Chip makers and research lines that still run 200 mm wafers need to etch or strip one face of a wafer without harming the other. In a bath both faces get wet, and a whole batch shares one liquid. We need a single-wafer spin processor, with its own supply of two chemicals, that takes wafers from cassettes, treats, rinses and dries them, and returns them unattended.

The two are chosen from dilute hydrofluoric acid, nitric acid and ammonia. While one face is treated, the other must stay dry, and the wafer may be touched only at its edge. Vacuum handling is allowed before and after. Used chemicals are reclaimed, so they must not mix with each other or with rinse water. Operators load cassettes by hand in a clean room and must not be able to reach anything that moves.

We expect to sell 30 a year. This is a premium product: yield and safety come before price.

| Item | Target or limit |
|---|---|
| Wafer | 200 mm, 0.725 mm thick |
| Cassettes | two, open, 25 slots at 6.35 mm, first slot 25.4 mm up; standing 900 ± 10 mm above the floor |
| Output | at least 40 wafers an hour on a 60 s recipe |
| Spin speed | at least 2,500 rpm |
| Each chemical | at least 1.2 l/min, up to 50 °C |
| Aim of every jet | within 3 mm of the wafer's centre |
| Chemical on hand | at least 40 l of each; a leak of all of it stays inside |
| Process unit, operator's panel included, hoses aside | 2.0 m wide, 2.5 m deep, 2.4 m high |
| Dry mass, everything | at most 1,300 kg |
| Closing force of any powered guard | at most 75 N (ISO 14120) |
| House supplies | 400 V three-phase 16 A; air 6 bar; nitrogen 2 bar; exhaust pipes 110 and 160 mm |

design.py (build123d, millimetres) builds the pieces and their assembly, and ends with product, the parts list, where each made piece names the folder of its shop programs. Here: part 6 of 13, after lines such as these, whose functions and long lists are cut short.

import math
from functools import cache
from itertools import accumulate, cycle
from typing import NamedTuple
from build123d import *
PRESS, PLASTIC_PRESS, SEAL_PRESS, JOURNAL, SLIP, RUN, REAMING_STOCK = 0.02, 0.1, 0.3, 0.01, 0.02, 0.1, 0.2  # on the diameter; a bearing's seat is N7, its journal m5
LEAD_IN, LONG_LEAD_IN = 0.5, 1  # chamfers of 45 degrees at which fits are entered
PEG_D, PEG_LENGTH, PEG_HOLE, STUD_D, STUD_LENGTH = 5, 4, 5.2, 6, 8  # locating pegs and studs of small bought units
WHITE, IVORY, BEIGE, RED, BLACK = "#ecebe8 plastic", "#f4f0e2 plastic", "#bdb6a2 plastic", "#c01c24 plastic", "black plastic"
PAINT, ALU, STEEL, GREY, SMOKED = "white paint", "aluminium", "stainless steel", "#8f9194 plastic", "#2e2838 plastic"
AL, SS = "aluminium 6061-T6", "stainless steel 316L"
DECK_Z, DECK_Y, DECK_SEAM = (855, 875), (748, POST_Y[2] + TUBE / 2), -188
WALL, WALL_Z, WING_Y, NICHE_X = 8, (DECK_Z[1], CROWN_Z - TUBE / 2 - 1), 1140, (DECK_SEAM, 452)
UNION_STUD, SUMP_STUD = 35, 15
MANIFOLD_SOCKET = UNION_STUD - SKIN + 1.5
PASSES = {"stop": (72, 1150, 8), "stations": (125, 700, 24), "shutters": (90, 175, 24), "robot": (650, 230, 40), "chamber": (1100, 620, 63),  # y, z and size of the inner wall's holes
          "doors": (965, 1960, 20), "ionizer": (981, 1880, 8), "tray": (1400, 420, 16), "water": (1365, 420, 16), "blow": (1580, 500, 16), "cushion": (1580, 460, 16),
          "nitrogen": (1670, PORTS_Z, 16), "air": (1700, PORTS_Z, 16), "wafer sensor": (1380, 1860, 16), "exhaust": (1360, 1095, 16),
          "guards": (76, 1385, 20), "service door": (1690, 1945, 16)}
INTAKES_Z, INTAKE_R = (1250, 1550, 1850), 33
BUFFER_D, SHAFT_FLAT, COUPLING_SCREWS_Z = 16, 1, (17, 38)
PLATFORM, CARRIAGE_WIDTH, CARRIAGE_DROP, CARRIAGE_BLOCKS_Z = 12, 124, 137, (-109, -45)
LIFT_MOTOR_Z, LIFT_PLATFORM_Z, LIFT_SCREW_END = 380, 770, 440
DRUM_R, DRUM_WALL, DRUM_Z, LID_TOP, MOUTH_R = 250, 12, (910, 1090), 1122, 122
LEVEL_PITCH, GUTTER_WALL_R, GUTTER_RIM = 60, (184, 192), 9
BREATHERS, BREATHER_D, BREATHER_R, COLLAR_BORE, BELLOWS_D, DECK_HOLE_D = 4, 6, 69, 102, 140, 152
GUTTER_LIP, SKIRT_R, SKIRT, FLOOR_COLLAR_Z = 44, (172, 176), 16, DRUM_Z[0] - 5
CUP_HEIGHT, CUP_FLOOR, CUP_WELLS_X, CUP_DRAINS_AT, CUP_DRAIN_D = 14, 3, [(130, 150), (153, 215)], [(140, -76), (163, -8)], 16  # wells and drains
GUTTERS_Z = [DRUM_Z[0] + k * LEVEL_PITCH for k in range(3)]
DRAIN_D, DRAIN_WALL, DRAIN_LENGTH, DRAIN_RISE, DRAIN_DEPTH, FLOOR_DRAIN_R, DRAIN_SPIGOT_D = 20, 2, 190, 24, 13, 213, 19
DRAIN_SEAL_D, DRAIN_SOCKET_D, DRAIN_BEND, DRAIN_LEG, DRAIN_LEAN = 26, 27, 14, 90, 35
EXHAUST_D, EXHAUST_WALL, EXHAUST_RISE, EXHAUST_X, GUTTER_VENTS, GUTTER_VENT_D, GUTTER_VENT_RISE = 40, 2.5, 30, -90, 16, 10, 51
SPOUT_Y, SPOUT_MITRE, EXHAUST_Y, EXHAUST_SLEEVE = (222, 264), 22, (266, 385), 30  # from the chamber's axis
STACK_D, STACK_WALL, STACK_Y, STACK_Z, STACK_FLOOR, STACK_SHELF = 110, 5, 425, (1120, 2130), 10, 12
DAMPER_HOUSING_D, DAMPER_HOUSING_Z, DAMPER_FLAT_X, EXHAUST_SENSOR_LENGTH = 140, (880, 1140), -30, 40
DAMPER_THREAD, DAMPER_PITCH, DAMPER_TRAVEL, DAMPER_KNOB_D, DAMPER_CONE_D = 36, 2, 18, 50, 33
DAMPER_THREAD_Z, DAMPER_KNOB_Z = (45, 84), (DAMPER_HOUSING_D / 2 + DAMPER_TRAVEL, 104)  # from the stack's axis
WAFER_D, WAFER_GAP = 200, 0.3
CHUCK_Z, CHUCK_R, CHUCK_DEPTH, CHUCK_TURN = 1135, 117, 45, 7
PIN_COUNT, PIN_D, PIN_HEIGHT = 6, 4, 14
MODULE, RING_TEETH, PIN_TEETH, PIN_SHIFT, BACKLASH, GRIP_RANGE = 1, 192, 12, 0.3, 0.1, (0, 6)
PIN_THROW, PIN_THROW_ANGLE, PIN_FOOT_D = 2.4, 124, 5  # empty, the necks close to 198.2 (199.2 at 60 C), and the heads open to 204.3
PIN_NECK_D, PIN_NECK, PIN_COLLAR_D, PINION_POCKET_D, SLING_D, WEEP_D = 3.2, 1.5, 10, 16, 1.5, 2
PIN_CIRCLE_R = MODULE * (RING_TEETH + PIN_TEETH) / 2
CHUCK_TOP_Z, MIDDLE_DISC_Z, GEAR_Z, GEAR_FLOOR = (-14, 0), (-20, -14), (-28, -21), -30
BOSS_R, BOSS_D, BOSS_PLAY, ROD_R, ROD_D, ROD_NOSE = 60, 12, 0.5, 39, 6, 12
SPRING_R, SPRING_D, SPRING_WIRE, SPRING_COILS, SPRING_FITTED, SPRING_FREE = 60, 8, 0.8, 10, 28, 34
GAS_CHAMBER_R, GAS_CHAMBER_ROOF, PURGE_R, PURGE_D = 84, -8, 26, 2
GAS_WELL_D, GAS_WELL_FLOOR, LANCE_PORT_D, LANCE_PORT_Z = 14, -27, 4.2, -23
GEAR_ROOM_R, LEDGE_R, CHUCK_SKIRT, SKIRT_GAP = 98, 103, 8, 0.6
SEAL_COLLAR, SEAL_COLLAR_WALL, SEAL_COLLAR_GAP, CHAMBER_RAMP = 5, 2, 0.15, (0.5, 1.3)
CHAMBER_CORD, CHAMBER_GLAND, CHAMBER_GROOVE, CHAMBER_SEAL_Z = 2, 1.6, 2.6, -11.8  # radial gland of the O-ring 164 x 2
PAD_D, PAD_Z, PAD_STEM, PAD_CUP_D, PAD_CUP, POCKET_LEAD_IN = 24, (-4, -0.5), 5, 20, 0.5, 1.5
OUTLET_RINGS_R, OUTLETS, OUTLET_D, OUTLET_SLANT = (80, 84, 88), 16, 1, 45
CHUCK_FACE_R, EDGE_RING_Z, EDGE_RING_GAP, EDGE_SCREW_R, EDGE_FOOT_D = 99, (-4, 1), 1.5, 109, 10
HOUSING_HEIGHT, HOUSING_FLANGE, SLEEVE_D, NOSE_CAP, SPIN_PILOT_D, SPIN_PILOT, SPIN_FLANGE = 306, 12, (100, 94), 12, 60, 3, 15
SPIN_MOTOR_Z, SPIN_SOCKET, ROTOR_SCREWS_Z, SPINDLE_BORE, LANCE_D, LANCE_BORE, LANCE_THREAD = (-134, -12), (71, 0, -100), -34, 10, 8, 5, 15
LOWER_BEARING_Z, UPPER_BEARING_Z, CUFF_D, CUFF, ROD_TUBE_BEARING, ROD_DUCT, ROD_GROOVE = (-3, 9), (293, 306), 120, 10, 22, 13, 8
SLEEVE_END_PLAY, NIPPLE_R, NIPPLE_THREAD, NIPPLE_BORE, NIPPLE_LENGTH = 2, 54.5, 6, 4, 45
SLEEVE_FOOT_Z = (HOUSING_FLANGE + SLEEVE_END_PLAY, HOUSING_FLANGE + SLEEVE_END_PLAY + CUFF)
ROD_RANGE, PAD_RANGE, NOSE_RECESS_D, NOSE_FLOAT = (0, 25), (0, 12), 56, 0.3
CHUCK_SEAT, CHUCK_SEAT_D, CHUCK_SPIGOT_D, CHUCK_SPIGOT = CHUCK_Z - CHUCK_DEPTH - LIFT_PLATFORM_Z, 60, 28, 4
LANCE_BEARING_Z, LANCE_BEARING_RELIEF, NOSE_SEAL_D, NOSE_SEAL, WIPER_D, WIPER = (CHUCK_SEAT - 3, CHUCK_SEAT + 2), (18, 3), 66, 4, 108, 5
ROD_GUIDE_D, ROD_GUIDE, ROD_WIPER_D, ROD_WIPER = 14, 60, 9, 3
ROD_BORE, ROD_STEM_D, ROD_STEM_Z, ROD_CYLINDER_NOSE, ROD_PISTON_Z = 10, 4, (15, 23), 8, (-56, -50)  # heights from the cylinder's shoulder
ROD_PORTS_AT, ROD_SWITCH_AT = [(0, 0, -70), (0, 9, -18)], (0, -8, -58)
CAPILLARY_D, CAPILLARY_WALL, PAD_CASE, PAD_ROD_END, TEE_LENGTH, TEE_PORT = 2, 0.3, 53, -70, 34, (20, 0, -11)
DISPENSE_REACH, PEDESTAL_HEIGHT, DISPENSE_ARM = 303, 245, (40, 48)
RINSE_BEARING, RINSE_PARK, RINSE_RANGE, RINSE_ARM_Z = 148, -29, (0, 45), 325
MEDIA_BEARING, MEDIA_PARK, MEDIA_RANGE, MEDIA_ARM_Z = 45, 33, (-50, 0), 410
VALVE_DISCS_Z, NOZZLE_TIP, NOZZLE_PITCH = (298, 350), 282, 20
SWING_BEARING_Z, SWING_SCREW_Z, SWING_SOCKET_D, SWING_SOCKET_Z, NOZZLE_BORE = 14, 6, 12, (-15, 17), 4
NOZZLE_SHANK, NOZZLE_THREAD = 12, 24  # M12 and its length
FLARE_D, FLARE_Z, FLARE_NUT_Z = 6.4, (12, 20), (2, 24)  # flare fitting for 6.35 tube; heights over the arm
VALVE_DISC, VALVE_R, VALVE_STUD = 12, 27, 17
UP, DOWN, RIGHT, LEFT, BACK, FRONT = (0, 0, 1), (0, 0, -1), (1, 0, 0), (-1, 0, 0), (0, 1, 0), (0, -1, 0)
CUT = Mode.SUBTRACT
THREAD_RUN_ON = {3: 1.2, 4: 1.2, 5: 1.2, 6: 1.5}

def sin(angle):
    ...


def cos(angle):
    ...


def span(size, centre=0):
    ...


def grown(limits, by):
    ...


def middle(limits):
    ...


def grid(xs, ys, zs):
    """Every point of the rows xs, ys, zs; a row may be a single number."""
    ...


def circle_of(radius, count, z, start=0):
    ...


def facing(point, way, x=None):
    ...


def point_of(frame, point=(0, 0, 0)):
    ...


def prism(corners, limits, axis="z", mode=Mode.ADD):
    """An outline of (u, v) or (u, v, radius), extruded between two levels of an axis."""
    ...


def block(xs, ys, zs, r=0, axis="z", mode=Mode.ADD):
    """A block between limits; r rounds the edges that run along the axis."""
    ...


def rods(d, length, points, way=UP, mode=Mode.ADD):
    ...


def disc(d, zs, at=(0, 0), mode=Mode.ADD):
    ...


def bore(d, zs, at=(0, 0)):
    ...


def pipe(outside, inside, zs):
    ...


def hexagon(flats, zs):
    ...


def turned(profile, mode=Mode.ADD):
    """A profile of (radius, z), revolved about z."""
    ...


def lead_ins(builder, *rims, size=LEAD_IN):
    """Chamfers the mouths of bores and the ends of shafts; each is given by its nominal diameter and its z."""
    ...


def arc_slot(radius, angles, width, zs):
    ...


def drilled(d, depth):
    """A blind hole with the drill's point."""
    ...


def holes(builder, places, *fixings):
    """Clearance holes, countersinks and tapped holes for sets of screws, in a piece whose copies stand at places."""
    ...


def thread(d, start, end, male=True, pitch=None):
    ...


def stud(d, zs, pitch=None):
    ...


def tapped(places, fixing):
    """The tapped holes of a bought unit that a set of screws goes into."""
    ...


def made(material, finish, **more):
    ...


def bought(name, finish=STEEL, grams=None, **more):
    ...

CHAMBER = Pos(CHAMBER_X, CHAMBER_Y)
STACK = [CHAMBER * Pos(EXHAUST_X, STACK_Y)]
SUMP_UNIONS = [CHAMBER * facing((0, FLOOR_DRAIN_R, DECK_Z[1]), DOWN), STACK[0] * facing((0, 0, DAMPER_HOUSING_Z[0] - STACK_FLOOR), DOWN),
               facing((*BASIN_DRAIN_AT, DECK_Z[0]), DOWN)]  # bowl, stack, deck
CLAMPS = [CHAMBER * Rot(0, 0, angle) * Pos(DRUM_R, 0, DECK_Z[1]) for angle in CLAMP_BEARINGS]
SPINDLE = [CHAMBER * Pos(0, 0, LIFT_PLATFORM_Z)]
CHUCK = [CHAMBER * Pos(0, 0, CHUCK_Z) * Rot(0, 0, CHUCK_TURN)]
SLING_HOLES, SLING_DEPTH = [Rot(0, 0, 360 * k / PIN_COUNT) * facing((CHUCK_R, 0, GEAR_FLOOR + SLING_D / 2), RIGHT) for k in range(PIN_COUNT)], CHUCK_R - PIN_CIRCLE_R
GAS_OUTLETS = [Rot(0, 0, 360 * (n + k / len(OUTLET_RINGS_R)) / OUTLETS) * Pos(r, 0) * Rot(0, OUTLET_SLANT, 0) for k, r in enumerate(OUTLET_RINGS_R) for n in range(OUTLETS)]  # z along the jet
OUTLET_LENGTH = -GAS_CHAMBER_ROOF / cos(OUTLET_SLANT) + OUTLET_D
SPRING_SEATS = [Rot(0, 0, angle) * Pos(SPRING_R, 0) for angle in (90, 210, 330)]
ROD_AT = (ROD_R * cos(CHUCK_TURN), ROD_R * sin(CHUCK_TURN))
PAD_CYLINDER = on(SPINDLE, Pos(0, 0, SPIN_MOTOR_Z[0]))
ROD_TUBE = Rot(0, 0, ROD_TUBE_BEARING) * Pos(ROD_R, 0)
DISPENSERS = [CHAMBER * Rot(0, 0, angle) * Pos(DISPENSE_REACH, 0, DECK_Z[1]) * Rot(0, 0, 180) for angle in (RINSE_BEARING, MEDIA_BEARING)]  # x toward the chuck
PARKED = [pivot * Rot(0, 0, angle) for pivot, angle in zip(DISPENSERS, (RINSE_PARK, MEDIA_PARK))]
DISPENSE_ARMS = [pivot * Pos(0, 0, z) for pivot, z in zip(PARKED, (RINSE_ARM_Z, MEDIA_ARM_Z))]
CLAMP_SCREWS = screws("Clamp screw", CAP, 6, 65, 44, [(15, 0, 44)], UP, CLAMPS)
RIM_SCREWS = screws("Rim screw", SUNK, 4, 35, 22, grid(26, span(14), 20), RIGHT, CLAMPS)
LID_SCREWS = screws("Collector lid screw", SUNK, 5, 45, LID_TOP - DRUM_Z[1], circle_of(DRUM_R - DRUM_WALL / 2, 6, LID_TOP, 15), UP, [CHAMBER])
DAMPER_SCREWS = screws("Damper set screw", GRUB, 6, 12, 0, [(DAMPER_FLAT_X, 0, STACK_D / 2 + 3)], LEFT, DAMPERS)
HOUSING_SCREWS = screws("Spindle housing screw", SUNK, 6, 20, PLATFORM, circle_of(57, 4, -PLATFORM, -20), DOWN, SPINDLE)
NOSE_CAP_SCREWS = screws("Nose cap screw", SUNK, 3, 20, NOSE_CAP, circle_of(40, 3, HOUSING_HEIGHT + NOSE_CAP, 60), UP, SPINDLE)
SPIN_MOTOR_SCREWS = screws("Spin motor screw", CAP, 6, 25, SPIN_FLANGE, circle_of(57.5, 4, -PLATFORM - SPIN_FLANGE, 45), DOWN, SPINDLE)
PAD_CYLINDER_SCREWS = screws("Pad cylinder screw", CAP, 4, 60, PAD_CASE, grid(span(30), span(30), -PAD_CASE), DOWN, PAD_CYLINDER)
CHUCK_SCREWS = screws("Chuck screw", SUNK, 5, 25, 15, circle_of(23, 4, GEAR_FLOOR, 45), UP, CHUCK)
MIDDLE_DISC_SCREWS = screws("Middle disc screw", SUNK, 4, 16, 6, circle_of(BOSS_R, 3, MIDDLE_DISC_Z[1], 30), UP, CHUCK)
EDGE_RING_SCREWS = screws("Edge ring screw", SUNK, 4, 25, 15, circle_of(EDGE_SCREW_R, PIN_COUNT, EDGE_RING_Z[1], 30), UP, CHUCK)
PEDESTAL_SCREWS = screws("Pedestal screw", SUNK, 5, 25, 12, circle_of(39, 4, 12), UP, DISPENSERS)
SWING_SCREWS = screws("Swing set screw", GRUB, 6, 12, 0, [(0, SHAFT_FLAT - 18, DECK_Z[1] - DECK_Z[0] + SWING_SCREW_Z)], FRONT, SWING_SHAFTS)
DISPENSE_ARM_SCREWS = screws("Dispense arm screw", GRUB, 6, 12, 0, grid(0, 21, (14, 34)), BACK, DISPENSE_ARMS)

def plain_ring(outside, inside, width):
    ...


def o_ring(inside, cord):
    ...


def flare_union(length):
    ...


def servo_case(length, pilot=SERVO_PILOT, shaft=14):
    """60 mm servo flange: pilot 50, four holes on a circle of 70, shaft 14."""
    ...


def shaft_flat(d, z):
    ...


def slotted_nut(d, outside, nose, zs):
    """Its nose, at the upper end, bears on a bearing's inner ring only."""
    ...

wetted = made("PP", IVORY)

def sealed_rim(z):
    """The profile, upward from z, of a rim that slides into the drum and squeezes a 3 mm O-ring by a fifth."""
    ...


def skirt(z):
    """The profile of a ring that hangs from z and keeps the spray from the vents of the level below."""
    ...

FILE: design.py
@wetted
def make_gutter():
    """One level: the lip roofs the level below, and the trough falls to the drain pipe's invert, which passes 4.6 l/min before the lip spills.
    The room outside the wall is its exhaust chamber, whose floor falls to the exhaust pipe, so that condensate runs to the stack's drain."""
    (inner, outer), drain = GUTTER_WALL_R, drilled(DRAIN_SPIGOT_D, DRAIN_DEPTH)
    trough, sill, rim = DRAIN_RISE - DRAIN_D / 2 + DRAIN_WALL, EXHAUST_RISE - EXHAUST_D / 2 + EXHAUST_WALL, sealed_rim(0)
    with BuildPart() as p:
        turned([(150, 0), *skirt(0), *rim[:-1], (rim[-1][0], sill), (outer, sill + 1), (outer, LEVEL_PITCH), (inner, LEVEL_PITCH), (inner, trough), (146, trough + 2),
                (MOUTH_R + 3, GUTTER_LIP), (MOUTH_R, GUTTER_LIP), (MOUTH_R, 25)])
        with Locations(facing((0, outer, DRAIN_RISE), BACK)):
            add(drain, mode=CUT)
        with Locations(*[Rot(0, 0, 360 * (k + 0.5) / GUTTER_VENTS) * facing((middle(GUTTER_WALL_R), 0, GUTTER_VENT_RISE), RIGHT) for k in range(GUTTER_VENTS)]):
            Cylinder(GUTTER_VENT_D / 2, 2 * (outer - inner), mode=CUT)
    return p.part


@wetted
def make_collector_lid():
    low = DRUM_Z[1]
    with BuildPart() as p:
        turned([(150, low), *skirt(low), (226, low), (226, low - GUTTER_RIM), *sealed_rim(low - GUTTER_RIM),
                (DRUM_R + 4, low), (DRUM_R + 4, LID_TOP - 3), (DRUM_R + 1, LID_TOP), (MOUTH_R, LID_TOP), (MOUTH_R, low + 25)])
        rods(CUP_DRAIN_D, LID_TOP - low, [(*at, low) for at in CUP_DRAINS_AT], mode=CUT)
        holes(p, [CHAMBER], LID_SCREWS)
    return p.part


@wetted
def make_parking_cup():
    """Each parked media nozzle has its own well, which drains 3.4 l/min through the lid into the top gutter's trough, and so to waste."""
    zs = (LID_TOP, LID_TOP + CUP_HEIGHT)
    with BuildPart() as p:
        prism([(124, -102, 8), (222, -102, 8), (240, -50, 8), (240, 10, 8), (124, 10, 8)], zs)
        for xs, drain in zip(CUP_WELLS_X, CUP_DRAINS_AT):
            block(xs, (-96, 4), (LID_TOP + CUP_FLOOR, zs[1]), 8, mode=CUT)
            bore(CUP_DRAIN_D, zs, drain)
    return p.part


@wetted
def make_collector_clamp():
    with BuildPart() as p:
        prism([(4, 0), (26, 0), (26, 44), (0.5, 44), (0.5, 35), (4, 35)], span(50), "y")
        holes(p, CLAMPS[:1], CLAMP_SCREWS, RIM_SCREWS)
    return p.part


@made("PP", BEIGE)
def make_drain_pipe():
    """Pushed through the drum's seal and into the gutter's wall up to the shoulder; it pulls out to the rear, which frees the gutter."""
    inside, spigot, shoulder = DRAIN_D / 2 - DRAIN_WALL, (DRAIN_SPIGOT_D + 0.8 * PLASTIC_PRESS) / 2, GUTTER_WALL_R[1] - GUTTER_WALL_R[0]
    with BuildPart() as p:
        turned([(inside, 0), (spigot - 0.3, 0), (spigot, 1), (spigot, shoulder), (DRAIN_D / 2, shoulder), (DRAIN_D / 2, DRAIN_LENGTH), (inside, DRAIN_LENGTH)])
    return p.part


@bought("FKM pipe grommet for a 20 pipe in a 26 hole", "black rubber", 6, material="rubber FKM")
def make_drain_grommet():
    with BuildPart() as p:
        disc(DRAIN_SEAL_D + 8, (0, 3))
        pipe(DRAIN_SEAL_D + 0.6, DRAIN_D - 0.6, (-10, 3))
    return p.part


@made("PP", BEIGE)
def make_exhaust_spout():
    """Welded into the drum on the bench; its mitred end stays out of the gutters' way.
    Three more in the stack draw 30 l/s from the wet room at -130 Pa, which comes in round the tray; there the mitre sheds condensate."""
    reach, length = EXHAUST_D, SPOUT_Y[1] - SPOUT_Y[0]
    rise = reach * math.tan(math.radians(SPOUT_MITRE))
    with BuildPart() as p:
        pipe(EXHAUST_D, EXHAUST_D - 2 * EXHAUST_WALL, (-rise, length))
        prism([(-reach, -rise), (reach, -rise), (reach, rise)], span(2 * reach), "y", CUT)
    return p.part


@bought("FKM sleeve coupling for 40 pipe, with two band clamps", "black rubber", 45, material="rubber FKM")
def make_exhaust_sleeve():
    """Slid back on the exhaust pipe, it frees the bowl."""
    with BuildPart() as p:
        for z in span(EXHAUST_SLEEVE - 12):
            disc(EXHAUST_D + 8, span(8, z))
        pipe(EXHAUST_D + 6, EXHAUST_D - 0.6, span(EXHAUST_SLEEVE))
    return p.part


@made("PP", BEIGE)
def make_exhaust_pipe():
    return plain_ring(EXHAUST_D, EXHAUST_D - 2 * EXHAUST_WALL, EXHAUST_Y[1] - EXHAUST_Y[0])


@made("PP", BEIGE)
def make_exhaust_stack():
    with BuildPart() as p:
        pipe(STACK_D, STACK_D - 2 * STACK_WALL, STACK_Z)
        rods(EXHAUST_D, STACK_D, grid(0, 0, INTAKES_Z), LEFT, CUT)
    return p.part


@made("PP", BEIGE, threads=[thread(DAMPER_THREAD, *grid(0, (DAMPER_HOUSING_D / 2, DAMPER_THREAD_Z[0]), z + EXHAUST_RISE), False, DAMPER_PITCH) for z in GUTTERS_Z])
def make_damper_housing():
    """Takes the three exhaust pipes at the front, a damper in line with each at the rear, and the stack in its socket."""
    levels = grid(0, 0, [z + EXHAUST_RISE for z in GUTTERS_Z])
    with BuildPart() as p:
        pipe(DAMPER_HOUSING_D, STACK_D - 2 * STACK_WALL, DAMPER_HOUSING_Z)
        bore(STACK_D + 0.4, (STACK_Z[0], DAMPER_HOUSING_Z[1]))
        lead_ins(p, (STACK_D, DAMPER_HOUSING_Z[1]), size=LONG_LEAD_IN)
        rods(EXHAUST_D, DAMPER_HOUSING_D, levels, FRONT, CUT)
        rods(DAMPER_THREAD, DAMPER_HOUSING_D, levels, BACK, CUT)  # M36 x 2
        rods(12, DAMPER_HOUSING_D, [(0, 0, PASSES["exhaust"][1])], RIGHT, CUT)  # M12
        block((-DAMPER_HOUSING_D / 2, DAMPER_FLAT_X), (STACK_D / 2 - STACK_WALL, DAMPER_HOUSING_D / 2), DAMPER_HOUSING_Z, mode=CUT)  # flat for the set screws
        rods(DAMPER_SCREWS.d, DAMPER_HOUSING_D, [(0, *point_of(STACK[0].inverse() * screw)[1:]) for screw in DAMPER_SCREWS.places], LEFT, CUT)
    return p.part


@made("PP", IVORY, threads=stud(DAMPER_THREAD, DAMPER_THREAD_Z, DAMPER_PITCH))
def make_damper():
    """Balances one level's suction. Screwed home, its cone still leaves a ring of 1 mm open in the pipe; the knob is knurled."""
    cone, screw, knob = DAMPER_CONE_D / 2, DAMPER_THREAD / 2, DAMPER_KNOB_D / 2
    (start, end), (shoulder, top), relief = DAMPER_THREAD_Z, DAMPER_KNOB_Z, screw - 1.5
    with BuildPart() as p:
        turned([(0, -30), (10, -30), (cone, -22), (cone, -18), (8, -18), (8, start), (screw, start), (screw, end), (relief, end), (relief, shoulder),
                (knob, shoulder), (knob, top), (0, top)])
    return p.part


@bought("exhaust pressure switch -50 to -500 Pa, 24 V, PVDF port M12", GREY, 90, material="PVDF", threads=stud(12, (0, -18)))
def make_exhaust_sensor():
    with BuildPart() as p:
        disc(40, (8, EXHAUST_SENSOR_LENGTH))
        hexagon(17, (0, 8))
        pipe(12, 5, (-18, 0))
    return p.part


@made("PVC", GREY)
def make_stack_shelf():
    """Bears the stack; its notch passes the condensate union."""
    x, y, top = point_of(SUMP_UNIONS[1])
    with BuildPart() as p:
        block(span(DAMPER_HOUSING_D, x), (DECK_Y[1] + WALL, y + 50), (top - STACK_SHELF, top))
        block(span(44, x), (y - 22, y + 80), (top - STACK_SHELF, top), 20, mode=CUT)
    return p.part


@made("PP", BEIGE)
def make_stack_bottom():
    rim, top = DAMPER_HOUSING_Z[0], DAMPER_HOUSING_Z[0] - STACK_FLOOR + SUMP_STUD
    with BuildPart() as p:
        disc(DAMPER_HOUSING_D, (rim - STACK_FLOOR, rim))
        pipe(STACK_D - 2 * STACK_WALL - 0.5, 20, (rim - STACK_FLOOR, top))  # M20 x 1.5 for the condensate
        lead_ins(p, (STACK_D - 2 * STACK_WALL, top), size=LONG_LEAD_IN)
    return p.part


@bought("ORING 471x3", "black rubber", material="rubber FKM")
def make_gutter_seal():
    return o_ring(471, 3)


@bought("PP reducing elbow from 20 mm pipe to flared 12.7 tube", IVORY, 35, material="PP")
def make_drain_elbow():
    """Keeps the pipe's full bore until the liquid has fallen far enough to drive 5 l/min through the tube."""
    wide = DRAIN_D / 2 - DRAIN_WALL
    with BuildPart() as p:
        disc(DRAIN_SOCKET_D + 1, (-15, 20))
        rods(DRAIN_SOCKET_D, DRAIN_BEND + 15, [(0, 0, 0)], RIGHT)
        disc(21, (20, DRAIN_LEG))
        hexagon(22, (DRAIN_LEG - 18, DRAIN_LEG))
        turned([(0, -10), (wide + 0.5, -10), (wide + 0.5, DRAIN_LEG - 30), (4.75, DRAIN_LEG - 10), (4.75, DRAIN_LEG), (0, DRAIN_LEG)], CUT)
        rods(2 * wide, DRAIN_BEND, [(0, 0, 0)], RIGHT, CUT)
        rods(DRAIN_D, 15, [(DRAIN_BEND, 0, 0)], RIGHT, CUT)
    return p.part


@bought("PFA male flare connector for 12.7 tube, M20 x 1.5, with its FKM O-ring in the shoulder", IVORY, 35, material="PFA", threads=stud(20, (0, -SUMP_STUD), 1.5))
def make_sump_union():
    return flare_union(SUMP_STUD)


DRAIN_INLETS = grid(34, 0, (40, 70, 100, 130, 160))


@bought("PFA drain manifold, four flares for 12.7 tube and one for 8 to M20 x 1.5, with its FKM O-ring in the socket", IVORY, 215, material="PFA", threads=[thread(20, (0, 0, 0), (0, 0, MANIFOLD_SOCKET), False, 1.5)])
def make_drain_manifold():
    with BuildPart() as p:
        disc(30, (0, DRAIN_INLETS[-1][2] + 16))
        rods(22, 30, DRAIN_INLETS, LEFT)
        rods(9.5, 34, DRAIN_INLETS, LEFT, CUT)
        bore(12, (0, DRAIN_INLETS[-1][2] + 10))
        bore(20, (0, MANIFOLD_SOCKET))
    return p.part


# ======== Spindle ========
@made(AL, ALU, threads=[thread(ROD_NOSE, *grid(*ROD_AT, (HOUSING_HEIGHT - HOUSING_FLANGE, HOUSING_HEIGHT)), False)])
def make_spindle_housing():
    """The lower bearing stands out of it as its pilot, and is clamped on the platform; the upper one floats on a disc spring."""
    top, neck, cuff, lower, upper = HOUSING_HEIGHT, HOUSING_HEIGHT - HOUSING_FLANGE, SLEEVE_FOOT_Z[1] + 4, LOWER_BEARING_Z[1], UPPER_BEARING_Z[0] - 1
    with BuildPart() as p:
        disc(130, (0, HOUSING_FLANGE))
        disc(SLEEVE_D[1] - 2 * RUN, (HOUSING_FLANGE, cuff))
        disc(SLEEVE_D[1] - 2 * RUN, (neck, top))
        pipe(62, 32, (0, top))
        bore(47 - PRESS, (0, lower))
        bore(55, (upper, top))
        lead_ins(p, (47, 0), (55, top), (SLEEVE_D[1], top))
        bore(ROD_NOSE, (neck, top), ROD_AT)  # M12
        bore(ROD_DUCT, (0, cuff), point_of(ROD_TUBE)[:2])
        bore(NIPPLE_THREAD + 3, (0, HOUSING_FLANGE), (0, NIPPLE_R))
        holes(p, SPINDLE, HOUSING_SCREWS, NOSE_CAP_SCREWS)
    return p.part


@made("PVDF", IVORY)
def make_spindle_sleeve():
    """Hangs from the nose cap, to which it is butt-welded, the bead dressed flush. Its foot slides on the housing and has 2 of end play for the 1.3 that it grows at 60 C.
    The bellows is clamped on the foot, so that no metal lies open to the bowl, and drains through it."""
    with BuildPart() as p:
        disc(CUFF_D, SLEEVE_FOOT_Z)
        pipe(*SLEEVE_D, (SLEEVE_FOOT_Z[0], HOUSING_HEIGHT))
        lead_ins(p, (SLEEVE_D[1], SLEEVE_FOOT_Z[0]), size=LONG_LEAD_IN)
        bore(NIPPLE_THREAD, SLEEVE_FOOT_Z, (0, NIPPLE_R))  # M6
    return p.part


@bought("PFA stem adapter M6 for 8 mm tube, 45 long, with its FKM O-ring in the shoulder", IVORY, 4, material="PFA", threads=stud(NIPPLE_THREAD, (0, -STUD_LENGTH)))
def make_bellows_nipple():
    with BuildPart() as p:
        disc(8, (0, NIPPLE_LENGTH))
        pipe(NIPPLE_THREAD, NIPPLE_BORE, (-STUD_LENGTH, NIPPLE_LENGTH))
    return p.part


def lip_seal(shaft, seat, width):
    """Pressed into its seat; the lip points up, at the wet side."""
    lip, back = shaft / 2, (seat + SEAL_PRESS) / 2
    with BuildPart() as p:
        turned([(lip + 1, 0), (back, 0), (back, width), (back - 1, width), (back - 1.5, width / 2), (lip + 0.5, width), (lip, width), (lip, width - 0.5)])
    return p.part


@bought("PTFE rotary lip seal 60 x 66 x 4, dry running", WHITE, 4, material="PTFE", flexible=True)
def make_nose_seal():
    return lip_seal(CHUCK_SEAT_D, NOSE_SEAL_D, NOSE_SEAL)


@bought("PTFE wiper ring 100 x 108 x 5", WHITE, 10, material="PTFE", flexible=True)
def make_sleeve_wiper():
    return lip_seal(SLEEVE_D[0], WIPER_D, WIPER)


@bought("FKM rod wiper 6 x 9 x 3", "black rubber", 0.2, material="rubber FKM")
def make_rod_wiper():
    lip, heel, back = ROD_D / 2 - 0.35, ROD_D / 2 + 0.5, (ROD_WIPER_D + SEAL_PRESS) / 2
    with BuildPart() as p:
        turned([(heel, 0), (back, 0), (back, ROD_WIPER), (lip, ROD_WIPER), (lip, ROD_WIPER - 0.5)])
    return p.part


@made("PVDF", IVORY)
def make_nose_cap():
    """Carries the sleeve, the rod's wiper and the seal over the upper bearing, and leaves that 0.3 to float. It clears the rod by 0.5 and moves 0.17 against it at 60 C."""
    zs = (HOUSING_HEIGHT, HOUSING_HEIGHT + NOSE_CAP)
    with BuildPart() as p:
        pipe(SLEEVE_D[0], 37, zs)
        bore(NOSE_RECESS_D, (zs[0], zs[0] + NOSE_FLOAT))
        bore(62, (zs[0] + 3, zs[1]))
        bore(NOSE_SEAL_D, (zs[1] - NOSE_SEAL, zs[1]))
        bore(ROD_D + 1, zs, ROD_AT)
        bore(ROD_WIPER_D, (zs[1] - ROD_WIPER, zs[1]), ROD_AT)
        holes(p, SPINDLE, NOSE_CAP_SCREWS)
    return p.part


@bought("BEARING 6006")
def make_nose_bearing_inner():
    return plain_ring(38, 30, 13)


@bought("BEARING 6006")
def make_nose_bearing_outer():
    return plain_ring(55, 38.2, 13)


@bought("ball bearing disc spring 54.5 x 40.5 x 0.6, 140 N", grams=5, material="stainless spring steel 301", flexible=True)
def make_preload_spring():
    with BuildPart() as p:
        turned([(20.25, 0), (27.25, 0.6), (27.25, 1.2), (20.25, 0.6)])
    return p.part


SPINDLE_NUT_Z = (LOWER_BEARING_Z[0] - 7, LOWER_BEARING_Z[0])


@bought("self-locking slotted nut M25 x 1.5", grams=28, threads=[thread(25, *grid(0, 0, SPINDLE_NUT_Z), False, 1.5)])
def make_spindle_nut():
    return slotted_nut(25, 38, 31.5, SPINDLE_NUT_Z)


@bought("BEARING 6005")
def make_spindle_bearing_inner():
    return plain_ring(32, 25, 12)


@bought("BEARING 6005")
def make_spindle_bearing_outer():
    return plain_ring(47, 32.2, 12)


@made(SS, STEEL, threads=stud(25, (-PLATFORM, LOWER_BEARING_Z[0] + 2), 1.5))
def make_spindle():
    top, end, thread_end = CHUCK_SEAT + CHUCK_SPIGOT, SPIN_MOTOR_Z[0] + 12, LOWER_BEARING_Z[0] + 2
    with BuildPart() as p:
        disc(24 - SLIP, (end, -PLATFORM))
        disc(25, (-PLATFORM, thread_end))  # M25 x 1.5
        disc(25 + JOURNAL, (thread_end, LOWER_BEARING_Z[1]))
        disc(29, (LOWER_BEARING_Z[1], UPPER_BEARING_Z[0]))
        disc(30 + JOURNAL, UPPER_BEARING_Z)
        disc(36, (UPPER_BEARING_Z[1], CHUCK_SEAT - 10))
        disc(CHUCK_SEAT_D, (CHUCK_SEAT - 10, CHUCK_SEAT))
        disc(CHUCK_SPIGOT_D - SLIP, (CHUCK_SEAT, top))
        bore(SPINDLE_BORE, (end, top))
        bore(LANCE_BEARING_RELIEF[0], (LANCE_BEARING_Z[0] - LANCE_BEARING_RELIEF[1], top))
        bore(21 - JOURNAL, (LANCE_BEARING_Z[0], top))
        lead_ins(p, (24, end), (CHUCK_SPIGOT_D, top), (21, top), (CHUCK_SEAT_D, CHUCK_SEAT - 10))
        for side in (-1, 1):
            block((side * 12, side * (12 - SHAFT_FLAT)), span(24), span(12, ROTOR_SCREWS_Z), mode=CUT)
        holes(p, SPINDLE, CHUCK_SCREWS)
    return p.part


@bought("BEARING 6801")
def make_lance_bearing_inner():
    return plain_ring(14.9, 12, 5)


@bought("BEARING 6801")
def make_lance_bearing_outer():
    return plain_ring(21, 15.1, 5)


@made("PEEK", "#d8ccb4 plastic")
def make_lance_bush():
    """Stands still in a bearing in the spindle's nose; the lance slides in it. It centres the lance in the gap seal, and lifts its first mode over 80 Hz."""
    with BuildPart() as p:
        disc(14, (5, 6.5))
        pipe(12 + 2 * PRESS, LANCE_D + RUN, (-1, 6.5))
        lead_ins(p, (12, -1), (LANCE_D, 6.5))
    return p.part


SPIN_UNIT = "hollow-shaft AC servo motor 230 V 750 W 2.4 N m 3000 rpm with encoder, bore 24, flange 100"

@bought(SPIN_UNIT, "black paint", 3700, threads=tapped(SPINDLE, PAD_CYLINDER_SCREWS))
def make_spin_motor_case():
    low, high = SPIN_MOTOR_Z
    with BuildPart() as p:
        block(span(100), span(100), (high - SPIN_FLANGE, high), 8)
        disc(98, SPIN_MOTOR_Z)
        disc(SPIN_PILOT_D - RUN / 2, (high, high + 2.5))
        rods(18, 24, [SPIN_SOCKET], LEFT)
        bore(40 + RUN, (low + 10, high + 2.5))
        rods(8, 100, [(-50, 0, ROTOR_SCREWS_Z)], RIGHT, CUT)
        bore(14, SPIN_MOTOR_Z)
        holes(p, SPINDLE, SPIN_MOTOR_SCREWS, PAD_CYLINDER_SCREWS)
    return p.part


@bought(SPIN_UNIT, grams=740, threads=[thread(4, *grid((20 * side, 12 * side), 0, ROTOR_SCREWS_Z), False) for side in (-1, 1)])
def make_spin_motor_rotor():
    with BuildPart() as p:
        pipe(40, 24, (SPIN_MOTOR_Z[0] + 10 + RUN, SPIN_MOTOR_Z[1]))
        rods(4, 40, [(-20, 0, ROTOR_SCREWS_Z)], RIGHT, CUT)
    return p.part


BELLOWS_Z = (LIFT_PLATFORM_Z + SLEEVE_FOOT_Z[1], DECK_Z[1] - CUFF)


@bought("PTFE bellows 140 x 120, 70 to 250 long between its cuffs", IVORY, 420, material="PTFE")
def make_bellows():
    return plain_ring(BELLOWS_D, CUFF_D, BELLOWS_Z[1] - BELLOWS_Z[0])


@bought("stainless band clamp 115 to 135, 10 wide, over a cuff of the bellows", grams=40)
def make_bellows_clamp():
    with BuildPart() as p:
        block((CUFF_D / 2, CUFF_D / 2 + 12), span(22), (1, CUFF - 1), 2)
        pipe(CUFF_D + 8, CUFF_D, (0, CUFF))
    return p.part


ROD_UNIT = "double-acting miniature air cylinder 10 x 25, nose M8 x 1, rod M4, barbs for 4 mm tube, a reed switch 24 V at each end"


@bought(ROD_UNIT, grams=35, threads=stud(ROD_CYLINDER_NOSE, (0, STUD_LENGTH), 1))
def make_rod_cylinder():
    (_, _, tail), (_, side, front) = ROD_PORTS_AT
    with BuildPart() as p:
        disc(ROD_BORE + 2, (tail + 8, 0))
        disc(6, (tail, 0))
        disc(ROD_CYLINDER_NOSE, (0, STUD_LENGTH))
        block(span(6), (0, side + 3), (front, -4), 1)
        block(span(5), (ROD_SWITCH_AT[1] - 2, 0), (ROD_SWITCH_AT[2], -22), 1)
        bore(ROD_BORE, (ROD_PISTON_Z[0], ROD_PISTON_Z[1] + ROD_RANGE[1]))
        bore(ROD_STEM_D + RUN, (ROD_PISTON_Z[0], STUD_LENGTH))
    return p.part


@bought(ROD_UNIT, grams=10, threads=stud(ROD_STEM_D, ROD_STEM_Z))
def make_rod_piston():
    with BuildPart() as p:
        disc(ROD_BORE - RUN, ROD_PISTON_Z)
        disc(ROD_STEM_D, (ROD_PISTON_Z[1], ROD_STEM_Z[1]))
    return p.part


@made("PEEK", "#d8ccb4 plastic", threads=stud(ROD_NOSE, (ROD_GUIDE, ROD_GUIDE - HOUSING_FLANGE + 3)))
def make_rod_guide():
    """The locking rod's only guide: it takes the side load of 60 N into the housing, and carries the cylinder in line with its bore."""
    shoulder = ROD_GUIDE - HOUSING_FLANGE
    with BuildPart() as p:
        disc(ROD_GUIDE_D, (0, shoulder))
        disc(ROD_NOSE, (shoulder, ROD_GUIDE))  # M12
        bore(ROD_D, (0, ROD_GUIDE))
        bore(ROD_CYLINDER_NOSE, (0, STUD_LENGTH + 2))  # M8 x 1
        lead_ins(p, (ROD_NOSE, ROD_GUIDE))
    return p.part


@made(SS, STEEL)
def make_locking_rod():
    foot, tip = ROD_STEM_Z[0], ROD_GUIDE + NOSE_CAP
    with BuildPart() as p:
        disc(ROD_D - RUN / 2, (foot, tip + LEAD_IN))
        lead_ins(p, (ROD_D, tip + LEAD_IN))
        bore(ROD_STEM_D, (foot, ROD_STEM_Z[1] + THREAD_RUN_ON[ROD_STEM_D]))  # M4
    return p.part


PAD_UNIT = "compact air cylinder 20 x 12 with hollow through rod"


@bought(PAD_UNIT, ALU, 160)
def make_pad_cylinder():
    with BuildPart() as p:
        block(span(40), span(40), (-PAD_CASE, 0), 4)
        bore(20, (-38, -30 + PAD_RANGE[1]))
        bore(12 + RUN, (-PAD_CASE, 0))
        holes(p, PAD_CYLINDER, PAD_CYLINDER_SCREWS)
    return p.part


@bought(PAD_UNIT, grams=45, threads=[thread(LANCE_D, (0, 0, -10), (0, 0, -10 - LANCE_THREAD), False, 0.75), thread(LANCE_D, *grid(0, 0, (PAD_ROD_END, PAD_ROD_END + 10)), False, 0.75)])
def make_pad_piston():
    with BuildPart() as p:
        disc(20 - RUN, (-38, -30))
        pipe(12, LANCE_BORE, (PAD_ROD_END, -10))
        bore(LANCE_D, (-10 - LANCE_THREAD, -10))
        bore(LANCE_D, (PAD_ROD_END, PAD_ROD_END + 10))
    return p.part


@bought("316L bored-through run tee: stud M8 x 0.75 with O-ring, branch for 8 mm tube, ferrule for 2 mm tube", grams=35, material=SS, threads=stud(LANCE_D, (0, STUD_LENGTH), 0.75))
def make_gas_tee():
    """Nitrogen enters by the branch and rises round the vacuum capillary, which passes straight through."""
    reach, _, level = TEE_PORT
    with BuildPart() as p:
        block(span(14), span(14), (2 * level, 0), 2)
        hexagon(10, (-TEE_LENGTH, 2 * level))
        disc(LANCE_D, (0, STUD_LENGTH))
        rods(12, reach, [TEE_PORT], LEFT)
        bore(LANCE_BORE, (level - 4, STUD_LENGTH))
        rods(LANCE_BORE + 1, reach, [TEE_PORT], LEFT, CUT)
        bore(CAPILLARY_D, (-TEE_LENGTH, 0))
    return p.part


LANCE_LENGTH = CHUCK_Z + PAD_Z[0] - (LIFT_PLATFORM_Z + SPIN_MOTOR_Z[0] - 10 - LANCE_THREAD)
CAPILLARY_LENGTH = CHUCK_Z + PAD_Z[1] - 3 * PAD_CUP - (LIFT_PLATFORM_Z + SPIN_MOTOR_Z[0] + PAD_ROD_END - TEE_LENGTH)


@made(SS, STEEL, threads=stud(LANCE_D, (0, LANCE_THREAD + 2), 0.75))
def make_gas_lance():
    """Stands still inside the spindle and carries the wafer pad. Its cross holes rise from the hub's well into the gas chamber, and so feed the cushion over the whole stroke."""
    with BuildPart() as p:
        pipe(LANCE_D, LANCE_BORE, (0, LANCE_LENGTH))  # M8 x 0.75 at its foot
        rods(LANCE_PORT_D, LANCE_D + 2, [(-LANCE_D / 2 - 1, 0, LANCE_LENGTH + LANCE_PORT_Z - PAD_Z[0])], RIGHT, CUT)
    return p.part


@made(SS, STEEL)
def make_vacuum_capillary():
    return plain_ring(CAPILLARY_D + PRESS, CAPILLARY_D - 2 * CAPILLARY_WALL, CAPILLARY_LENGTH)


@made("PEEK", "#d8ccb4 plastic")
def make_wafer_pad():
    """At -70 kPa its cup holds the wafer with 22 N, and against a tipping moment of 0.26 N m."""
    low, top = PAD_Z
    with BuildPart() as p:
        disc(PAD_D, PAD_Z)
        pipe(LANCE_BORE + 0.8 * PLASTIC_PRESS, CAPILLARY_D, (low - PAD_STEM, top))
        bore(PAD_CUP_D, (top - PAD_CUP, top))
        lead_ins(p, (LANCE_BORE, low - PAD_STEM))
    return p.part


# ======== Gas-cushion chuck for a 200 mm wafer ========
def gear_teeth(count, zs, shift, phase=0.0, steps=1):
    """Involute teeth of 20 degrees, with the backlash taken off each wheel; phase 0 puts a tooth on +x."""
    pitch_r = MODULE * count / 2
    base_r, root_r, tip_r = pitch_r * cos(20), pitch_r + (shift - 1.25) * MODULE, pitch_r + (shift + 1) * MODULE
    thicker = shift * MODULE * math.tan(math.radians(20)) - BACKLASH / 2

    def involute(r):
        angle = math.acos(min(base_r / r, 1))
        return math.degrees(math.tan(angle) - angle)

    start = max(base_r, root_r)
    radii = sorted({root_r, *(start + (tip_r - start) * k / steps for k in range(steps + 1))})
    flank = [(r, 90 / count + math.degrees(thicker / pitch_r) + involute(pitch_r) - involute(r)) for r in radii]
    tooth = [(r, -a) for r, a in flank] + flank[::-1]
    prism([(r * cos(a + 360 * (k + phase) / count), r * sin(a + 360 * (k + phase) / count)) for k in range(count) for r, a in tooth], zs)


@made("PVDF", IVORY)
def make_chuck_body():
    """Its bore is a gap seal round the lance, and its skirt one round the nose cap, so that the rod's slot opens into purged room only.
    What creeps down a pin is slung out at the rim, by holes that pump 13 l/min at most at 3000 rpm: less than half of the purge."""
    rim, hub, journal, gap_seal = CHUCK_TOP_Z[0], MIDDLE_DISC_Z[0], 12.5 + PRESS, LANCE_D / 2 + 0.15
    sling, skirt_r, hem = drilled(SLING_D, SLING_DEPTH), SLEEVE_D[0] / 2 + SKIRT_GAP, -CHUCK_DEPTH - CHUCK_SKIRT
    with BuildPart() as p:
        turned([(CHUCK_SPIGOT_D / 2, -CHUCK_DEPTH), (skirt_r, -CHUCK_DEPTH), (skirt_r, hem), (104, hem), (CHUCK_R - 2, -33), (CHUCK_R, rim), (CHUCK_R, rim + 2),
                (CHUCK_R - 3, rim + 2), (CHUCK_R - 3, rim), (LEDGE_R, rim), (LEDGE_R, hub), (GEAR_ROOM_R, hub),
                (GEAR_ROOM_R, GEAR_FLOOR), (14.2, GEAR_FLOOR), (14.2, GEAR_Z[0]), (journal, GEAR_Z[0]), (journal, hub), (10.8, hub), (10.8, hub - 1.2), (8.7, hub - 1.2), (8.7, hub),
                (GAS_WELL_D / 2, hub), (GAS_WELL_D / 2, GAS_WELL_FLOOR), (gap_seal, GAS_WELL_FLOOR), (gap_seal, -CHUCK_DEPTH + 4.2), (CHUCK_SPIGOT_D / 2, -CHUCK_DEPTH + 4.2)])
        lead_ins(p, (CHUCK_SPIGOT_D, -CHUCK_DEPTH))
        rods(PINION_POCKET_D, 15, circle_of(PIN_CIRCLE_R, PIN_COUNT, rim), DOWN, CUT)
        rods(PIN_FOOT_D, 19.5, circle_of(PIN_CIRCLE_R, PIN_COUNT, rim), DOWN, CUT)
        rods(PIN_FOOT_D - 0.3, 20.5, circle_of(PIN_CIRCLE_R, PIN_COUNT, rim), DOWN, CUT)  # the reamer's run-out
        rods(WEEP_D, -hem, circle_of(PIN_CIRCLE_R, PIN_COUNT, rim), DOWN, CUT)
        with Locations(*SLING_HOLES):
            add(sling, mode=CUT)
        rods(BOSS_D, hub - GEAR_FLOOR, circle_of(BOSS_R, 3, GEAR_FLOOR, 30))
        with Locations(*[seat * Pos(0, 0, GEAR_FLOOR) for seat in SPRING_SEATS]):  # spring abutments
            Box(SPRING_D - 1, 8, hub - GEAR_FLOOR, align=(Align.CENTER, Align.MIN, Align.MIN))
        arc_slot(ROD_R, GRIP_RANGE, ROD_D + 2, (-CHUCK_DEPTH, GEAR_FLOOR))
        holes(p, CHUCK, CHUCK_SCREWS, MIDDLE_DISC_SCREWS, EDGE_RING_SCREWS)
    return p.part


@bought("BEARING 6805", material="stainless steel 440C")
def make_gear_bearing_inner():
    return plain_ring(28.8, 25, 7)


@bought("BEARING 6805", material="stainless steel 440C")
def make_gear_bearing_outer():
    return plain_ring(37, 29, 7)


@made("PEEK", "#d8ccb4 plastic")
def make_ring_gear():
    """The ends of its slots are the grip's stops; their sides leave the body room to grow at 60 C."""
    short = math.degrees(BOSS_PLAY / BOSS_R)
    with BuildPart() as p:
        gear_teeth(RING_TEETH, GEAR_Z, -PIN_SHIFT, phase=0.5)
        bore(37 - 0.8 * PLASTIC_PRESS, GEAR_Z)
        lead_ins(p, (37, GEAR_Z[0]))
        bore(ROD_D + 1, GEAR_Z, (ROD_R, 0))
        for angle in (30, 150, 270):
            arc_slot(BOSS_R, grown((angle - GRIP_RANGE[1], angle), -short), BOSS_D + RUN + 2 * BOSS_PLAY, GEAR_Z)
        with BuildSketch(Plane.XY.offset(GEAR_Z[0])):  # spring windows
            with Locations(*[seat * Pos(0, 20 - SPRING_FITTED) for seat in SPRING_SEATS]):
                RectangleRounded(10, 40, 1.6)
        extrude(amount=GEAR_Z[1] - GEAR_Z[0], mode=CUT)
    return p.part


@made("stainless spring steel 301", STEEL)
def make_grip_spring():
    """Three of them, at 7 N each, press each pin on the wafer's edge with some 4 N."""
    return plain_ring(SPRING_D, SPRING_D - 2 * SPRING_WIRE, SPRING_FITTED)


@made("PEEK", IVORY)
def make_grip_pin():
    """The head stands off the shaft's centre, so that turning the pinion swings its neck against the wafer's edge; the head then overhangs the wafer."""
    foot = GEAR_FLOOR + 1
    with BuildPart() as head:
        turned([(0, 0), (PIN_NECK_D / 2, 0), (PIN_NECK_D / 2, PIN_NECK), (PIN_D / 2, PIN_NECK), (PIN_D / 2, PIN_HEIGHT - 4), (1, PIN_HEIGHT), (0, PIN_HEIGHT)])
    with BuildPart() as p:
        gear_teeth(PIN_TEETH, (foot, GEAR_Z[1]), PIN_SHIFT, steps=4)
        disc(PIN_FOOT_D - RUN, (foot - 4, foot))
        disc(PIN_COLLAR_D, (GEAR_Z[1], CHUCK_TOP_Z[0] - 0.2))
        disc(9 - RUN, (GEAR_Z[1], 0))
        with Locations(*circle_of(PIN_THROW, 1, 0, PIN_THROW_ANGLE)):
            add(head.part)
    return p.part


@made("PVDF", IVORY)
def make_middle_disc():
    """Its rim, notched for the pins, is pinched between the chuck's top and the body's ledge. Its collar carries the O-ring, which seals outward on the gas chamber's wall.
    Three holes bleed 28 l/min of nitrogen over the gear's bearing and springs; what the rim doesn't take leaves by the rod's slot and the skirt."""
    low, high = MIDDLE_DISC_Z
    edge, collar, root = LEDGE_R - RUN, GAS_CHAMBER_R - SEAL_COLLAR_GAP, GAS_CHAMBER_R - CHAMBER_GLAND
    (under, over), inner, top = span(CHAMBER_GROOVE, CHAMBER_SEAL_Z), root - SEAL_COLLAR_WALL, high + SEAL_COLLAR
    with BuildPart() as p:
        turned([(GAS_WELL_D / 2, low), (edge, low), (edge, high), (collar, high), (collar, under), (root, under), (root, over), (collar, over),
                (collar, top), (inner, top), (inner, high), (GAS_WELL_D / 2, high)])
        rods(PIN_COLLAR_D + 1, high - low, circle_of(PIN_CIRCLE_R, PIN_COUNT, low), mode=CUT)
        rods(PURGE_D, high - low, circle_of(PURGE_R, 3, low, 90), mode=CUT)
        holes(p, CHUCK, MIDDLE_DISC_SCREWS)
    return p.part


@bought("ORING 164x2", "black rubber", material="rubber FKM")
def make_chamber_seal():
    return o_ring(2 * GAS_CHAMBER_R - CHAMBER_GLAND - CHAMBER_CORD, CHAMBER_CORD)


@bought("ORING 18x1.5", "black rubber", material="rubber FKM")
def make_hub_seal():
    return o_ring(18, 1.5)


@made("PVDF", IVORY)
def make_chuck_top():
    """120 l/min of nitrogen leave the slanted outlets at 53 m/s: the jets draw the wafer down onto a cushion of 0.3 and sweep its overhanging edge."""
    low, ledge, pilot, (flare, ramp) = CHUCK_TOP_Z[0], EDGE_RING_Z[0], CHUCK_R - 3 - RUN / 2, CHAMBER_RAMP
    with BuildPart() as p:
        turned([(4.2, GAS_CHAMBER_ROOF), (GAS_CHAMBER_R, GAS_CHAMBER_ROOF), (GAS_CHAMBER_R, low + ramp), (GAS_CHAMBER_R + flare, low), (pilot, low),
                (pilot, low + 2 + RUN), (CHUCK_R, low + 2 + RUN), (CHUCK_R, ledge), (CHUCK_FACE_R, ledge), (CHUCK_FACE_R, 0), (12.5, 0), (12.5, -4.5), (4.2, -4.5)])
        rods(9, -low, circle_of(PIN_CIRCLE_R, PIN_COUNT, low), mode=CUT)
        with Locations(*GAS_OUTLETS):
            Cylinder(OUTLET_D / 2, 2 * OUTLET_LENGTH, mode=CUT)
        holes(p, CHUCK, EDGE_RING_SCREWS)
    return p.part


@made("PVDF", IVORY)
def make_edge_ring():
    """Wafer pocket 201.4: level with the floating wafer's face, 0.7 off its edge. It stands on six feet, so that gas and liquid leave under it.
    Its mouth flares to 204.4, wider than the open pins."""
    (low, high), pocket = EDGE_RING_Z, WAFER_D / 2 + 0.7
    with BuildPart() as p:
        turned([(pocket, low + EDGE_RING_GAP), (CHUCK_R, low + EDGE_RING_GAP), (CHUCK_R, high), (pocket + POCKET_LEAD_IN, high), (pocket, WAFER_GAP)])
        rods(EDGE_FOOT_D, EDGE_RING_GAP, circle_of(EDGE_SCREW_R, PIN_COUNT, low, 30))
        rods(10, high - low, circle_of(PIN_CIRCLE_R, PIN_COUNT, low), mode=CUT)
        holes(p, CHUCK, EDGE_RING_SCREWS)
    return p.part


# ======== Dispensers ========
@made("PP", "#d9d2c8 plastic")
def make_pedestal():
    top, race = PEDESTAL_HEIGHT, 21 - 0.4 * PLASTIC_PRESS
    with BuildPart() as p:
        turned([(race, 0), (47, 0), (47, 12), (30, 12), (30, top), (race, top), (race, top - 12), (17, top - 12), (17, SWING_BEARING_Z + 12), (race, SWING_BEARING_Z + 12)])
        lead_ins(p, (2 * race, 0), (2 * race, top), size=LONG_LEAD_IN)
        rods(7, 47, [(0, 0, SWING_SCREW_Z)], (1, 1, 0), CUT)  # for the shaft's set screw
        holes(p, DISPENSERS[:1], PEDESTAL_SCREWS)
    return p.part


@bought("BEARING 6004")
def make_swing_bearing_inner():
    return plain_ring(27, 20, 12)


@bought("BEARING 6004")
def make_swing_bearing_outer():
    return plain_ring(42, 27.2, 12)


SWING_UNIT = "stepper motor 24 V 3 A with planetary gearbox 10:1 and encoder, 8 N m, flange 60"


@bought(SWING_UNIT, "black paint", 1500)
def make_swing_motor_case():
    return servo_case(130, 36, SWING_SOCKET_D)


@bought(SWING_UNIT, grams=75)
def make_swing_motor_shaft():
    with BuildPart() as p:
        disc(SWING_SOCKET_D - SLIP, (-60, 35))
        shaft_flat(SWING_SOCKET_D, DECK_Z[1] - DECK_Z[0] + SWING_SCREW_Z)
    return p.part


def dispense_shaft(place, arm_z):
    """It is knurled where drip cap and valve discs are pressed on."""
    top = arm_z + DISPENSE_ARM[1]
    with BuildPart() as p:
        disc(20 + JOURNAL, (SWING_SOCKET_Z[0], PEDESTAL_HEIGHT))
        disc(26, (PEDESTAL_HEIGHT, PEDESTAL_HEIGHT + 3))
        disc(20 - SLIP, (PEDESTAL_HEIGHT, top))
        bore(SWING_SOCKET_D - REAMING_STOCK, grown(SWING_SOCKET_Z, 1))
        bore(SWING_SOCKET_D, SWING_SOCKET_Z)
        lead_ins(p, (20, SWING_SOCKET_Z[0]), (20, top), size=LONG_LEAD_IN)
        block(span(20), (10 - SHAFT_FLAT, 10), (arm_z + 5, top - 5), mode=CUT)  # flat for the arm's set screws
        holes(p, [place], SWING_SCREWS._replace(length=16))
    return p.part


@made(SS, STEEL)
def make_rinse_shaft():
    return dispense_shaft(PARKED[0], RINSE_ARM_Z)


@made(SS, STEEL)
def make_media_shaft():
    return dispense_shaft(PARKED[1], MEDIA_ARM_Z)


@made("PP", "#d9d2c8 plastic")
def make_drip_cap():
    collar, hole = PEDESTAL_HEIGHT + 3, (20 - PLASTIC_PRESS) / 2
    with BuildPart() as p:
        turned([(hole, collar), (32, collar), (32, collar - 10), (39, collar - 10), (39, collar + 10), (hole, collar + 14)])
        lead_ins(p, (2 * hole, collar))
    return p.part


@wetted
def make_valve_disc():
    """Each valve slides into a slot from the rim, and a nut clamps it."""
    with BuildPart() as p:
        pipe(82, 20 - PLASTIC_PRESS, (0, VALVE_DISC))
        lead_ins(p, (20, 0))
        with BuildSketch():
            with Locations(*grid(0, span(2 * VALVE_R + 20), 0)):
                SlotCenterToCenter(20, 10.5, rotation=90)
        extrude(amount=VALVE_DISC, mode=CUT)
    return p.part


@bought("ISO4035 M10", IVORY, material="PVDF")
def make_valve_nut():
    with BuildPart() as p:
        hexagon(16, (0, 5))
        bore(10, (0, 5))
    return p.part


@bought("PFA air-operated valve with suck-back for 6.35 tube", "#6d6664 plastic", 60, material="PFA", threads=stud(10, (0, -VALVE_STUD)))
def make_suck_back_valve():
    with BuildPart() as p:
        block(span(24), span(24), (0, 16), 3)
        disc(22, (16, 34))
        disc(10, (-VALVE_STUD, 0))
        rods(11, 44, [(-22, 0, 8)], RIGHT)
    return p.part


@made("PVDF", WHITE, threads=[thread(NOZZLE_SHANK, *grid(DISPENSE_REACH, y, (DISPENSE_ARM[1], DISPENSE_ARM[1] - NOZZLE_THREAD)), False) for y in span(NOZZLE_PITCH)])
def make_dispense_arm():
    width, height = DISPENSE_ARM
    with BuildPart() as p:
        block((-22, DISPENSE_REACH + 16), span(width), (0, height), 6)
        block((25, DISPENSE_REACH - 16), span(width - 12), (8, height), 8, mode=CUT)  # channel for the tubes
        bore(20, (0, height))
        for d, depth in ((NOZZLE_SHANK, height), (NOZZLE_SHANK + 0.5, height - NOZZLE_THREAD)):
            rods(d, depth, grid(DISPENSE_REACH, span(NOZZLE_PITCH), 0), mode=CUT)
        holes(p, DISPENSE_ARMS[:1], DISPENSE_ARM_SCREWS)
    return p.part


def nozzle(arm_z):
    """Screws into the arm from below, up to its shoulder. Over the arm its nose takes the flared tube, and its thread the flare nut."""
    (root, top), shank, nose = (arm_z + DISPENSE_ARM[1] + z for z in FLARE_Z), NOZZLE_SHANK / 2, FLARE_D / 2
    with BuildPart() as p:
        turned([(NOZZLE_BORE / 2, NOZZLE_TIP), (3.5, NOZZLE_TIP), (8, NOZZLE_TIP + 12), (8, arm_z), (shank, arm_z), (shank, root), (nose, root), (nose, top), (NOZZLE_BORE / 2, top)])
        lead_ins(p, (NOZZLE_SHANK, root), (FLARE_D, top))
    return p.part


def nozzle_thread(arm_z):
    top = arm_z + DISPENSE_ARM[1]
    return stud(NOZZLE_SHANK, (top + FLARE_Z[0], top - NOZZLE_THREAD - 2))


@made("PFA", IVORY, threads=nozzle_thread(RINSE_ARM_Z))
def make_rinse_nozzle():
    return nozzle(RINSE_ARM_Z)


@made("PFA", IVORY, threads=nozzle_thread(MEDIA_ARM_Z))
def make_media_nozzle():
    return nozzle(MEDIA_ARM_Z)


@bought("PFA flare nut for 6.35 tube, M12, knurled", IVORY, 5, material="PFA", threads=[thread(NOZZLE_SHANK, *grid(0, 0, (FLARE_NUT_Z[0], FLARE_Z[0] + 2)), False)])
def make_flare_nut():
    """Pinches the tube's flare on the nozzle's nose."""
    low = FLARE_NUT_Z[0]
    with BuildPart() as p:
        pipe(17, 6.5, FLARE_NUT_Z)
        bore(FLARE_D + 2.4, (low, FLARE_Z[1] + 1))
        bore(NOZZLE_SHANK, (low, FLARE_Z[0] + 2))
    return p.part


# ======== Supply cabinets: box, door and fascia ========
boxing = made("PP", "#f1efe8 plastic")
clear_pvc = made("PVC", "clear")
